**Disposable adapter: female luer to 1/16 inch soft tube**

**Who needs it**
- Laboratories and instrument builders who join small soft tubing to needle hubs, stopcocks, filters and manifolds.
- The tube goes on once and stays. The luer side, a push-fit male slip luer, is parted often by gloved fingers.

**Must fit**
- Female luers to ISO 80369-7 and ISO 594-1. Male cone: 6% taper, tip 3.925 to 3.990 mm, length 7.5 to 10.5 mm, bore 2.9 mm at most, tip radius 0.5 mm at most. Sockets grip it 4.7 to 6.5 mm in.
- Soft PVC, polyurethane or silicone tube, 1.59 mm bore, 3.2 mm outside.
- Our optional lock ring. From its stop face: room for a 5.5 mm root over the first 2.1 mm, then a 4.8 mm running seat up to a 5.3 mm retaining edge at 4.1 mm; luer tip at 13.6 mm. The keyed ring has two opposite slots for keys 1.3 mm long, tapering from 1.4 to 1.0 mm wide and from 3.4 to 2.8 mm off the axis.

**Targets**
- At most 25 mm long, 13 mm across and 0.5 g, to hang on fine tubing beside other ports.
- Luer seats at 27.5 N and then holds a 23 to 25 N pull.
- Tube goes on with 20 N at most and holds a 20 N pull.
- 100 ml of water a minute loses 5 kPa at most. No place for bubbles to lodge.
- 6 bar working pressure, with a threefold margin on walls and joints.
- -20 to 60 °C; water, 70% ethanol, dilute bleach.

**Making it**
- 1,000,000 a year.
- We are a moulder of small plastic fittings, with no assembly line for this range.
- Our tools normally want walls of 0.6 mm or more.

# The design

**Two seals, one small pipe**

The adapter has two joints that work in different ways. The luer is a wedge that must seal, hold about 24 N and come free with a twist. The tube joint is made once and must then stay. Between them I need something to hold, a seat for the lock ring and an open passage.

I first consider a metal barb pressed into a plastic luer, because a tube of 1.59 mm bore leaves little room for a plastic wall. That makes two pieces, a third seal and an assembly step, and there is no assembly line. A body all in brass would also be too heavy: the finished shape holds about 0.39 cm³, which is 3.3 g in brass against a limit of 0.5 g. So it is one plastic moulding.

The material has to live with ethanol and bleach while the luer keeps it under stress. Polycarbonate is stiffer, but alcohol on a stressed part invites cracking. Nylon takes up water, and bleach attacks it. Medical polypropylene stands all three fluids and flows well into thin walls. Its price is creep, so a luer left joined slowly loses grip.

**The luer end**

The standard fixes most of this. I set the tip at 3.96 mm, near the middle of its range, with a 6% taper over 8.4 mm. The tip radius is 0.2 mm. The deepest socket grips 6.5 mm in, and seating takes about 0.3 mm more. The straight cone runs 8.2 mm before it blends into the ramp, so at least 1.4 mm stays free and nothing bottoms before the taper wedges.

Twisting the joint free takes roughly the holding force times the mean contact radius: 24 N × 2.07 mm = 50 N mm. On the bare 4.8 mm neck that is over 10 N at each finger, too much for wet gloves. On a disc 11.1 mm across it is 4.5 N. Six broad ribs on a 10 mm core give the fingers something to push against. They twist 4° from face to face.

Behind the cone comes the lock ring's seat: a 4.8 mm neck, and a 5.3 mm bead with a ramp toward the luer and a steep face toward the grip. The ring climbs the ramp and is caught behind the steep face by 0.25 mm a side. Two small wedges at the neck's root key the ring that needs them.

**The barb, where everything is thin**

The flow target sets the bore. At 100 ml a minute, a 1.0 mm hole gives 2.1 m/s and a velocity head of 2.3 kPa. With entry and friction I expect about 3 kPa. A 0.8 mm hole would reach 5.5 kPa on velocity head alone and 0.9 mm would leave little margin, so 1.0 mm it is, at the nose.

The nose must enter a 1.59 mm tube. I make it 1.6 mm with a 0.15 mm rounding, which brings the end face down to about 1.35 mm as a lead-in. That leaves a wall of 0.3 mm behind the rounding.

For larger tube I would set the crest near 1.3 times the bore, here 2.07 mm. With a 0.25 mm step behind it, the shank would be 1.57 mm across and its wall only 0.25 mm. I take a 2.5 mm crest instead, 1.57 times the bore. The shank can then be 2.0 mm with a 0.46 mm wall. The tube is harder to push on, and I accept that. The cone is 2.7 mm long, so it rises at 9.5° a side.

One barb is enough, because the seal is a single ring of contact at the crest. A second cone of the same length would use 2.7 of the 3.2 mm of length in hand, leave 0.5 mm for any added shank and add to the push. Behind the crest the shoulder is square, blended 0.15 mm into the shank. The shank flares at 16° into the grip; the flare and the nearly flat front face stop the tube.

**Getting it out of the steel**

A million a year suits injection moulding: with 16 cavities and a 12 s cycle it takes about 210 hours. The real question is where the mould splits. Two halves meeting along the axis would be the simplest tool, but would draw a seam down both sealing cones, and each seam is a leak path. So the mould opens along the axis. The barb's cone lies whole in the cavity half, which ends at the crest, so the crest can be sharp. The luer cone lies whole in the core half, and its taper is its draft. Two side slides form the shank, grip and neck between them.

The slides shape the ribs. Four of the six stand 30° off the slides' direction, and the twist adds up to 2°. Flanks leaning 35° still leave 3° of draft there. The key wedges get 3° too. The other two ribs lie on the slides' parting plane, and one takes the gate, on a flat sunk 0.1 mm so that the cut stays below the crest.

A solid grip would be about 3 mm thick; it would cool slowly and sink. I core it from behind with two C-shaped pockets, 1.3 mm wide. The front wall is then about 1.35 mm, the rim 0.9 to 1.45 mm and the hub 1.7 mm. The pockets start at 5.6 mm diameter, outside the 5.3 mm bead, so their steel can stand on the core and draw straight past it. It must draw before the slides part, and it leaves them only thin lips around the neck, 0.4 mm down to under 0.1 mm, which the toolmaker must approve before the mould is ordered. A 1.6 mm web stays under each key wedge, which would otherwise overhang a pocket. The plastic is thicker where web, hub and front wall meet, and a slight sink may show on the front face.

One pin forms the bore. At 1.0 mm over the full 21.8 mm it would be too slender to stay central. So it tapers from 2.5 mm at the luer to 2.2 mm inside the grip, funnels down over 1.6 mm, and only the last 5 mm is thin, 1.1 to 1.0 mm. It draws out toward the luer, and the passage has no ledge or pocket.

Nothing is bought in or assembled. The mould opens, drawing the pin and the pockets' steel, then the slides part and the part is ejected and degated. After a day's shrinkage the cone is gauged, then the parts are bagged. The user fits the tube, then any lock ring, then the luer.

**Against the brief**

- Size and mass: met, at 21.8 mm long, 11.1 mm across and 0.35 g.
- Luer sizes: met as drawn, with a 2.5 mm bore; gauging must show that the tip moulds within 0.03 mm. Seating force and hold: to be tested, also after long joining and repeated parting in gloves; I estimate 27 N and 24 N.
- Lock ring: its seat, edge, keys and tip position are met, with the root at 5.43 mm against 5.5 mm; the snap is to be tested.
- Tube: to be tested. I estimate 16 N to push on in soft PVC and 30 N to pull off. Polyurethane and silicone tube need their own tests. A 20 N pull puts 9 MPa in the shank.
- Flow: about 3 kPa as worked, to be tested. Bubbles: the bore gives them no ledge; priming is to be tested.
- Pressure, walls: met. I rate the body at 6.9 bar. At three times that, the hoop stress peaks at about 7 MPa, at the barb's rounded end, against a yield of about 15 MPa at 60 °C.
- Pressure, joints: missed for the bare slip luer. At 18 bar the push is 1.8 MPa × 14.6 mm² = 26 N against a hold of 24 N. At three times 3.3 bar it is 14 N. So I limit the bare joint to 3.3 bar; above that it needs the lock ring, and the tube a clamp, both still to be tested. This falls short of your 6 bar and stays open until you agree to ring and clamp.
- Temperature: to be tested. Polypropylene turns brittle in the cold, and the luer's hold falls when warm. If it cracks at -20 °C, a tougher grade must replace it.
- Fluids: met by the material at room temperature; warm bleach on a stressed luer is to be tested. Chlorinated and aromatic solvents would swell it.
- Volume, and no assembly: met, with about 210 moulding hours a year and one piece.
- Walls of 0.6 mm: missed in the barb, at 0.3 mm in the nose and 0.46 mm in the shank. At the nose, tube bore and flow leave little room for more; a thicker shank would want a larger crest and a harder push. Before release and before the 16-cavity mould is ordered, you as the moulder must agree to these two walls, and a single-cavity trial mould, at the cost of an extra tool, must show that they fill soundly around the pin.

The shank is the weak spot. A side load of 6 N at the nose bends it to about 30 MPa, near yield, so the bag's label must tell the user to push the tube on straight and never to tug it sideways. A label adds no strength: the side load in use must be measured before release, and the shank thickened if it comes near 6 N. The model still has the barb's two thin walls, neither agreed nor tried in a mould.

design.py (build123d, millimetres) builds the pieces and their assembly, and ends with product, the parts list, where each made piece names the folder of its shop programs. Its other words: bodies: what moves as one, the first standing still; order: each copy with the way it comes from, and how far; stands: false if it is held, hung or bolted down; yearly: how many are made in a year; spec: the ratings, loads, sizes and flows of such a product.

FILE: design.py
"""Male slip luer to 1/16 inch hose barb: one polypropylene moulding along X, the grip's front face at x = 0."""
from math import radians, tan

from build123d import *


# Barb for soft tube of 1/16 inch (1.59) bore: the rounded nose leads in, the sharp crest seals
NOSE_D, NOSE_R = 1.6, 0.15
CREST_D, BARB_L = 2.5, 2.7
SHANK_D, SHANK_L = 2.0, 2.3
SHANK_FLARE, SHANK_FLARE_L = 16, 1.0
SHOULDER_R = 0.15  # blend behind the crest

# Finger grip with slanted ribs; their flanks lean enough to leave two slides that meet on the axis
GRIP_D, GRIP_CORE_D, GRIP_L, GRIP_EDGE_R = 11.1, 10, 3.2, 0.1
RIBS, RIB_FLANK, RIB_TWIST = 6, 35, 4
RIB_FOOT_D, RIB_FOOT_W, RIB_H = 9.5, 2.6, 1
RIB_TOP_R, RIB_ROOT_R = 0.2, 1
FACE_DRAFT = 1
GATE_FLAT_L, GATE_FLAT_SUNK, GATE_FLAT_RAMP = 1.8, 0.1, 20  # the gate is cut off below the far rib's crest

# Two pockets core the grip out from behind, between hub and rim; a web runs under each key lug
HUB_D, POCKET_D, FRONT_WALL, WEB_W = 5.6, 8.2, 1.4, 1.6
POCKET_DRAFT, POCKET_CORNER_R, POCKET_FLOOR_R = 1, 0.5, 0.4

# Seat of an optional lock ring: neck, snap bead and key lugs
NECK_D, NECK_L = 4.8, 4.1
NECK_FLARE, NECK_FLARE_L = 10, 1.8
BEAD_D, BEAD_L, BEAD_R, RAMP_L = 5.3, 0.4, 0.15, 0.7
LUG_L, LUG_END_W, LUG_END_H, LUG_ROOT_W, LUG_ROOT_H = 1.3, 1.0, 2.8, 1.4, 3.4
LUG_DRAFT = 3

# Male luer cone, ISO 80369-7 and ISO 594-1
LUER_TIP_D, LUER_TAPER, LUER_L, LUER_TIP_R = 3.96, 0.06, 8.4, 0.2

# Bore: two drafted cones and a funnel, narrowing all the way from the luer to the barb's nose
NOSE_BORE = 1.0
SHANK_BORE, FUNNEL_D, FUNNEL_L, LUER_BORE = 1.1, 2.2, 1.6, 2.5

# Blends
ROOT_R, RAMP_R, FLARE_R, LUG_R = 0.3, 0.6, 3, 0.1

# Travel of the hose onto the barb, and of the cone into a female luer until it touches and until it is seated
HOSE_ON, LUER_TOUCH, LUER_SEAT = 4.5, 5.5, 5.8

RATED_BAR, SLIP_BAR = 6.9, 3.3

CREST_X = -SHANK_L
NOSE_X = CREST_X - BARB_L
BEAD_X = GRIP_L + NECK_L
RAMP_X = BEAD_X + BEAD_L
LUER_X = RAMP_X + RAMP_L
TIP_X = LUER_X + LUER_L
FACE_LEAN = GRIP_D * tan(radians(FACE_DRAFT))
GATE_Y = GRIP_D / 2 - GATE_FLAT_SUNK
AXIS_Z = 5.2  # the lowest ribs touch the floor
BY_GRIP = {"grip": "Body-1", "at": [GRIP_L / 2, 0, AXIS_Z]}


def grip_section():
    """The grip's outline: a round core and blended ribs."""
    with BuildSketch() as section:
        with PolarLocations(RIB_FOOT_D / 2, RIBS):
            Trapezoid(RIB_FOOT_W, RIB_H, 90 - RIB_FLANK, rotation=-90, align=(Align.CENTER, Align.MIN))
        Circle(GRIP_CORE_D / 2)
        Circle(GRIP_D / 2, mode=Mode.INTERSECT)
        for d, radius in ((GRIP_CORE_D, RIB_ROOT_R), (GRIP_D, RIB_TOP_R)):
            fillet([v for v in section.vertices() if abs(Vector(v).length - d / 2) < 0.01], radius)
    return section.sketch


def grip_faces():
    """An oversize disc between the grip's two drafted faces."""
    with BuildPart() as disc:
        with BuildSketch():
            Polygon((0, 0), (GRIP_L, 0), (GRIP_L - FACE_LEAN, GRIP_D), (FACE_LEAN, GRIP_D), align=None)
        revolve(axis=Axis.X)
    return disc.part


def grip_pockets():
    """The room of the two pockets in the grip's rear face."""
    with BuildPart() as pockets:
        with BuildSketch(Plane.YZ.offset(GRIP_L)) as mouths:
            Circle(POCKET_D / 2)
            Circle(HUB_D / 2, mode=Mode.SUBTRACT)
            Rectangle(WEB_W, GRIP_D, mode=Mode.SUBTRACT)
            fillet(mouths.vertices().filter_by(lambda v: abs(v.Y) > WEB_W), POCKET_CORNER_R)
        extrude(amount=GRIP_L - FRONT_WALL, dir=(-1, 0, 0), taper=POCKET_DRAFT)
        fillet(pockets.edges().group_by(Axis.X)[0], POCKET_FLOOR_R)
    return pockets.part


def key_lug():
    """A wedge with rounded edges, from the axis up."""
    with BuildPart() as lug:
        for x, width, height in ((GRIP_L - FACE_LEAN, LUG_ROOT_W, LUG_ROOT_H), (GRIP_L + LUG_L, LUG_END_W, LUG_END_H)):
            with BuildSketch(Plane.YZ.offset(x)):
                Trapezoid(width + 2 * height * tan(radians(LUG_DRAFT)), height, 90 - LUG_DRAFT, align=(Align.CENTER, Align.MIN))
        loft(ruled=True)
        fillet(lug.edges(), LUG_R)
    return lug.part


def stem_section():
    """Half the section of the round stem, from the barb's nose to the luer's tip."""
    corners = [  # x, diameter, corner radius
        (NOSE_X, 0, 0),
        (NOSE_X, NOSE_D, NOSE_R),
        (CREST_X, CREST_D, 0),
        (CREST_X, SHANK_D, SHOULDER_R),
        (-SHANK_FLARE_L, SHANK_D, FLARE_R),
        (GRIP_L / 2, SHANK_D + 2 * (SHANK_FLARE_L + GRIP_L / 2) * tan(radians(SHANK_FLARE)), 0),
        (GRIP_L / 2, NECK_D + 2 * (NECK_FLARE_L + GRIP_L / 2) * tan(radians(NECK_FLARE)), 0),
        (GRIP_L + NECK_FLARE_L, NECK_D, FLARE_R),
        (BEAD_X, NECK_D, 0),
        (BEAD_X, BEAD_D, BEAD_R),
        (RAMP_X, BEAD_D, RAMP_R),
        (LUER_X, LUER_TIP_D + LUER_TAPER * LUER_L, RAMP_R),
        (TIP_X, LUER_TIP_D, LUER_TIP_R),
        (TIP_X, 0, 0),
    ]
    with BuildSketch() as section:
        Polygon([(x, d / 2) for x, d, _ in reversed(corners)], align=None)
        for x, d, radius in corners:
            if radius:
                fillet(section.vertices().sort_by_distance((x, d / 2, 0))[0], radius)
    return section.sketch


def bore_section():
    """Half the section of the passage, without a ledge or pocket."""
    with BuildSketch() as section:
        Polygon((NOSE_X, 0), (TIP_X, 0), (TIP_X, LUER_BORE / 2), (FUNNEL_L, FUNNEL_D / 2), (0, SHANK_BORE / 2), (NOSE_X, NOSE_BORE / 2), align=None)
    return section.sketch


def make_body():
    outline, stem, bore = grip_section(), stem_section(), bore_section()
    faces, pockets, lug = grip_faces(), grip_pockets(), key_lug()
    with BuildPart() as body:
        # Grip: its outline turns from front to back, its faces are drafted and its rims rounded
        for x, turn in ((0, RIB_TWIST / 2), (GRIP_L, -RIB_TWIST / 2)):
            with BuildSketch(Plane.YZ.offset(x)):
                add(outline, rotation=turn)
        loft(ruled=True)
        add(faces, mode=Mode.INTERSECT)
        fillet(body.edges().filter_by(GeomType.BSPLINE).filter_by(lambda e: e.bounding_box().size.X < GRIP_L / 2), GRIP_EDGE_R)

        # Barb, shank, neck, bead and luer cone; the shank blends into the grip
        revolve(stem, Axis.X)
        fillet(body.edges().filter_by(GeomType.CIRCLE).sort_by(lambda e: abs(e.arc_center.X))[0], ROOT_R)

        # Key lugs above and below the neck
        mirror(add(lug), Plane.XY)

        # Sunk flat for the gate, across the far rib
        with BuildSketch(), Locations((GRIP_L / 2, GRIP_D / 2)):
            Trapezoid(GATE_FLAT_L, GATE_FLAT_SUNK, GATE_FLAT_RAMP, rotation=180, align=(Align.CENTER, Align.MIN))
        extrude(amount=RIB_FOOT_W, both=True, mode=Mode.SUBTRACT)

        # Pockets and bore
        add(pockets, mode=Mode.SUBTRACT)
        revolve(bore, Axis.X, mode=Mode.SUBTRACT)
    return body.part


if __name__ == "__main__":
    assembly = Compound(children=[
        Location((0, 0, AXIS_Z)) * make_body(),  # Body-1
    ])

product = {
    "name": "Male slip luer to 1/16 inch hose barb",
    "yearly": 1000000,
    "pieces": {"Body": {"folder": "body", "material": "PP medical", "finish": "#c8c8c8 plastic"}},  # natural, translucent PP
    "bodies": {"body": ["Body-1"]},
    "order": [{"put": ["Body-1"]}],
    "stands": False,  # it hangs between its hose and a female luer
    "spec": {
        "size": [TIP_X - NOSE_X, GRIP_D, None],
        "grams": 0.35,
        "mates": [["Body-1", "luer male"]],
        "wetted": ["Body-1"],
        "meets": ["water", "ethanol", "bleach"],
        "range_c": [-23, 66],
        "bar": RATED_BAR,
        "condition": f"above {SLIP_BAR} bar, only with a lock ring on the neck and a clamp on the hose, both sold apart",
        "loads": [{"in": "Body-1", "bar": RATED_BAR}],
        "flows": [{"of": "water", "bar": RATED_BAR, "in": [TIP_X - 0.5, 0, AXIS_Z], "out": [NOSE_X + 0.5, 0, AXIS_Z], "bore": NOSE_BORE}],
        "acts": [
            {"act": "lift", "mate": "bench", "from": 0, "to": 50, **BY_GRIP,
             "curve": [[0, 0.003], [50, 0.003]], "source": "worked"},
            {"act": "hose on barb", "mate": "hose 1/16 inch", "from": 0, "to": HOSE_ON, **BY_GRIP, "hold": "hose",
             "by": ["stretch and friction of the hose on the barb"],
             "curve": [[0, 0], [0.3, 1], [BARB_L, 12], [HOSE_ON, 16]], "source": "worked for soft PVC hose"},
            {"act": "luer slip on", "mate": "luer female", "from": 0, "to": LUER_SEAT, **BY_GRIP, "hold": "luer female",
             "by": ["wedging and friction of the taper"],
             "curve": [[0, 0], [LUER_TOUCH, 0.2], [LUER_SEAT, 27]], "source": "worked for a PP socket"},
            {"act": "twist luer free", "mate": "female hub", "from": 0, "to": 90, **BY_GRIP, "hold": "female hub",  # degrees, N mm
             "by": ["friction of the taper"],
             "curve": [[0, 0], [3, 55], [10, 50], [90, 50]], "source": "worked for a PP socket"},
            {"act": "luer slip off", "mate": "luer female", "from": LUER_SEAT, "to": 0, **BY_GRIP, "hold": "luer female",
             "by": ["friction of the taper"],
             "curve": [[LUER_SEAT, 24], [LUER_TOUCH, 0.2], [0, 0]], "source": "the 23 to 25 N that ISO 80369-7 asks it to hold"},
            {"act": "hose off barb", "mate": "hose 1/16 inch", "from": HOSE_ON, "to": 0, **BY_GRIP, "hold": "hose",
             "by": ["bite of the crest in the hose"],
             "curve": [[HOSE_ON, 0], [4, 30], [BARB_L, 18], [0.3, 1], [0, 0]], "source": "estimated"},
        ],
    },
}
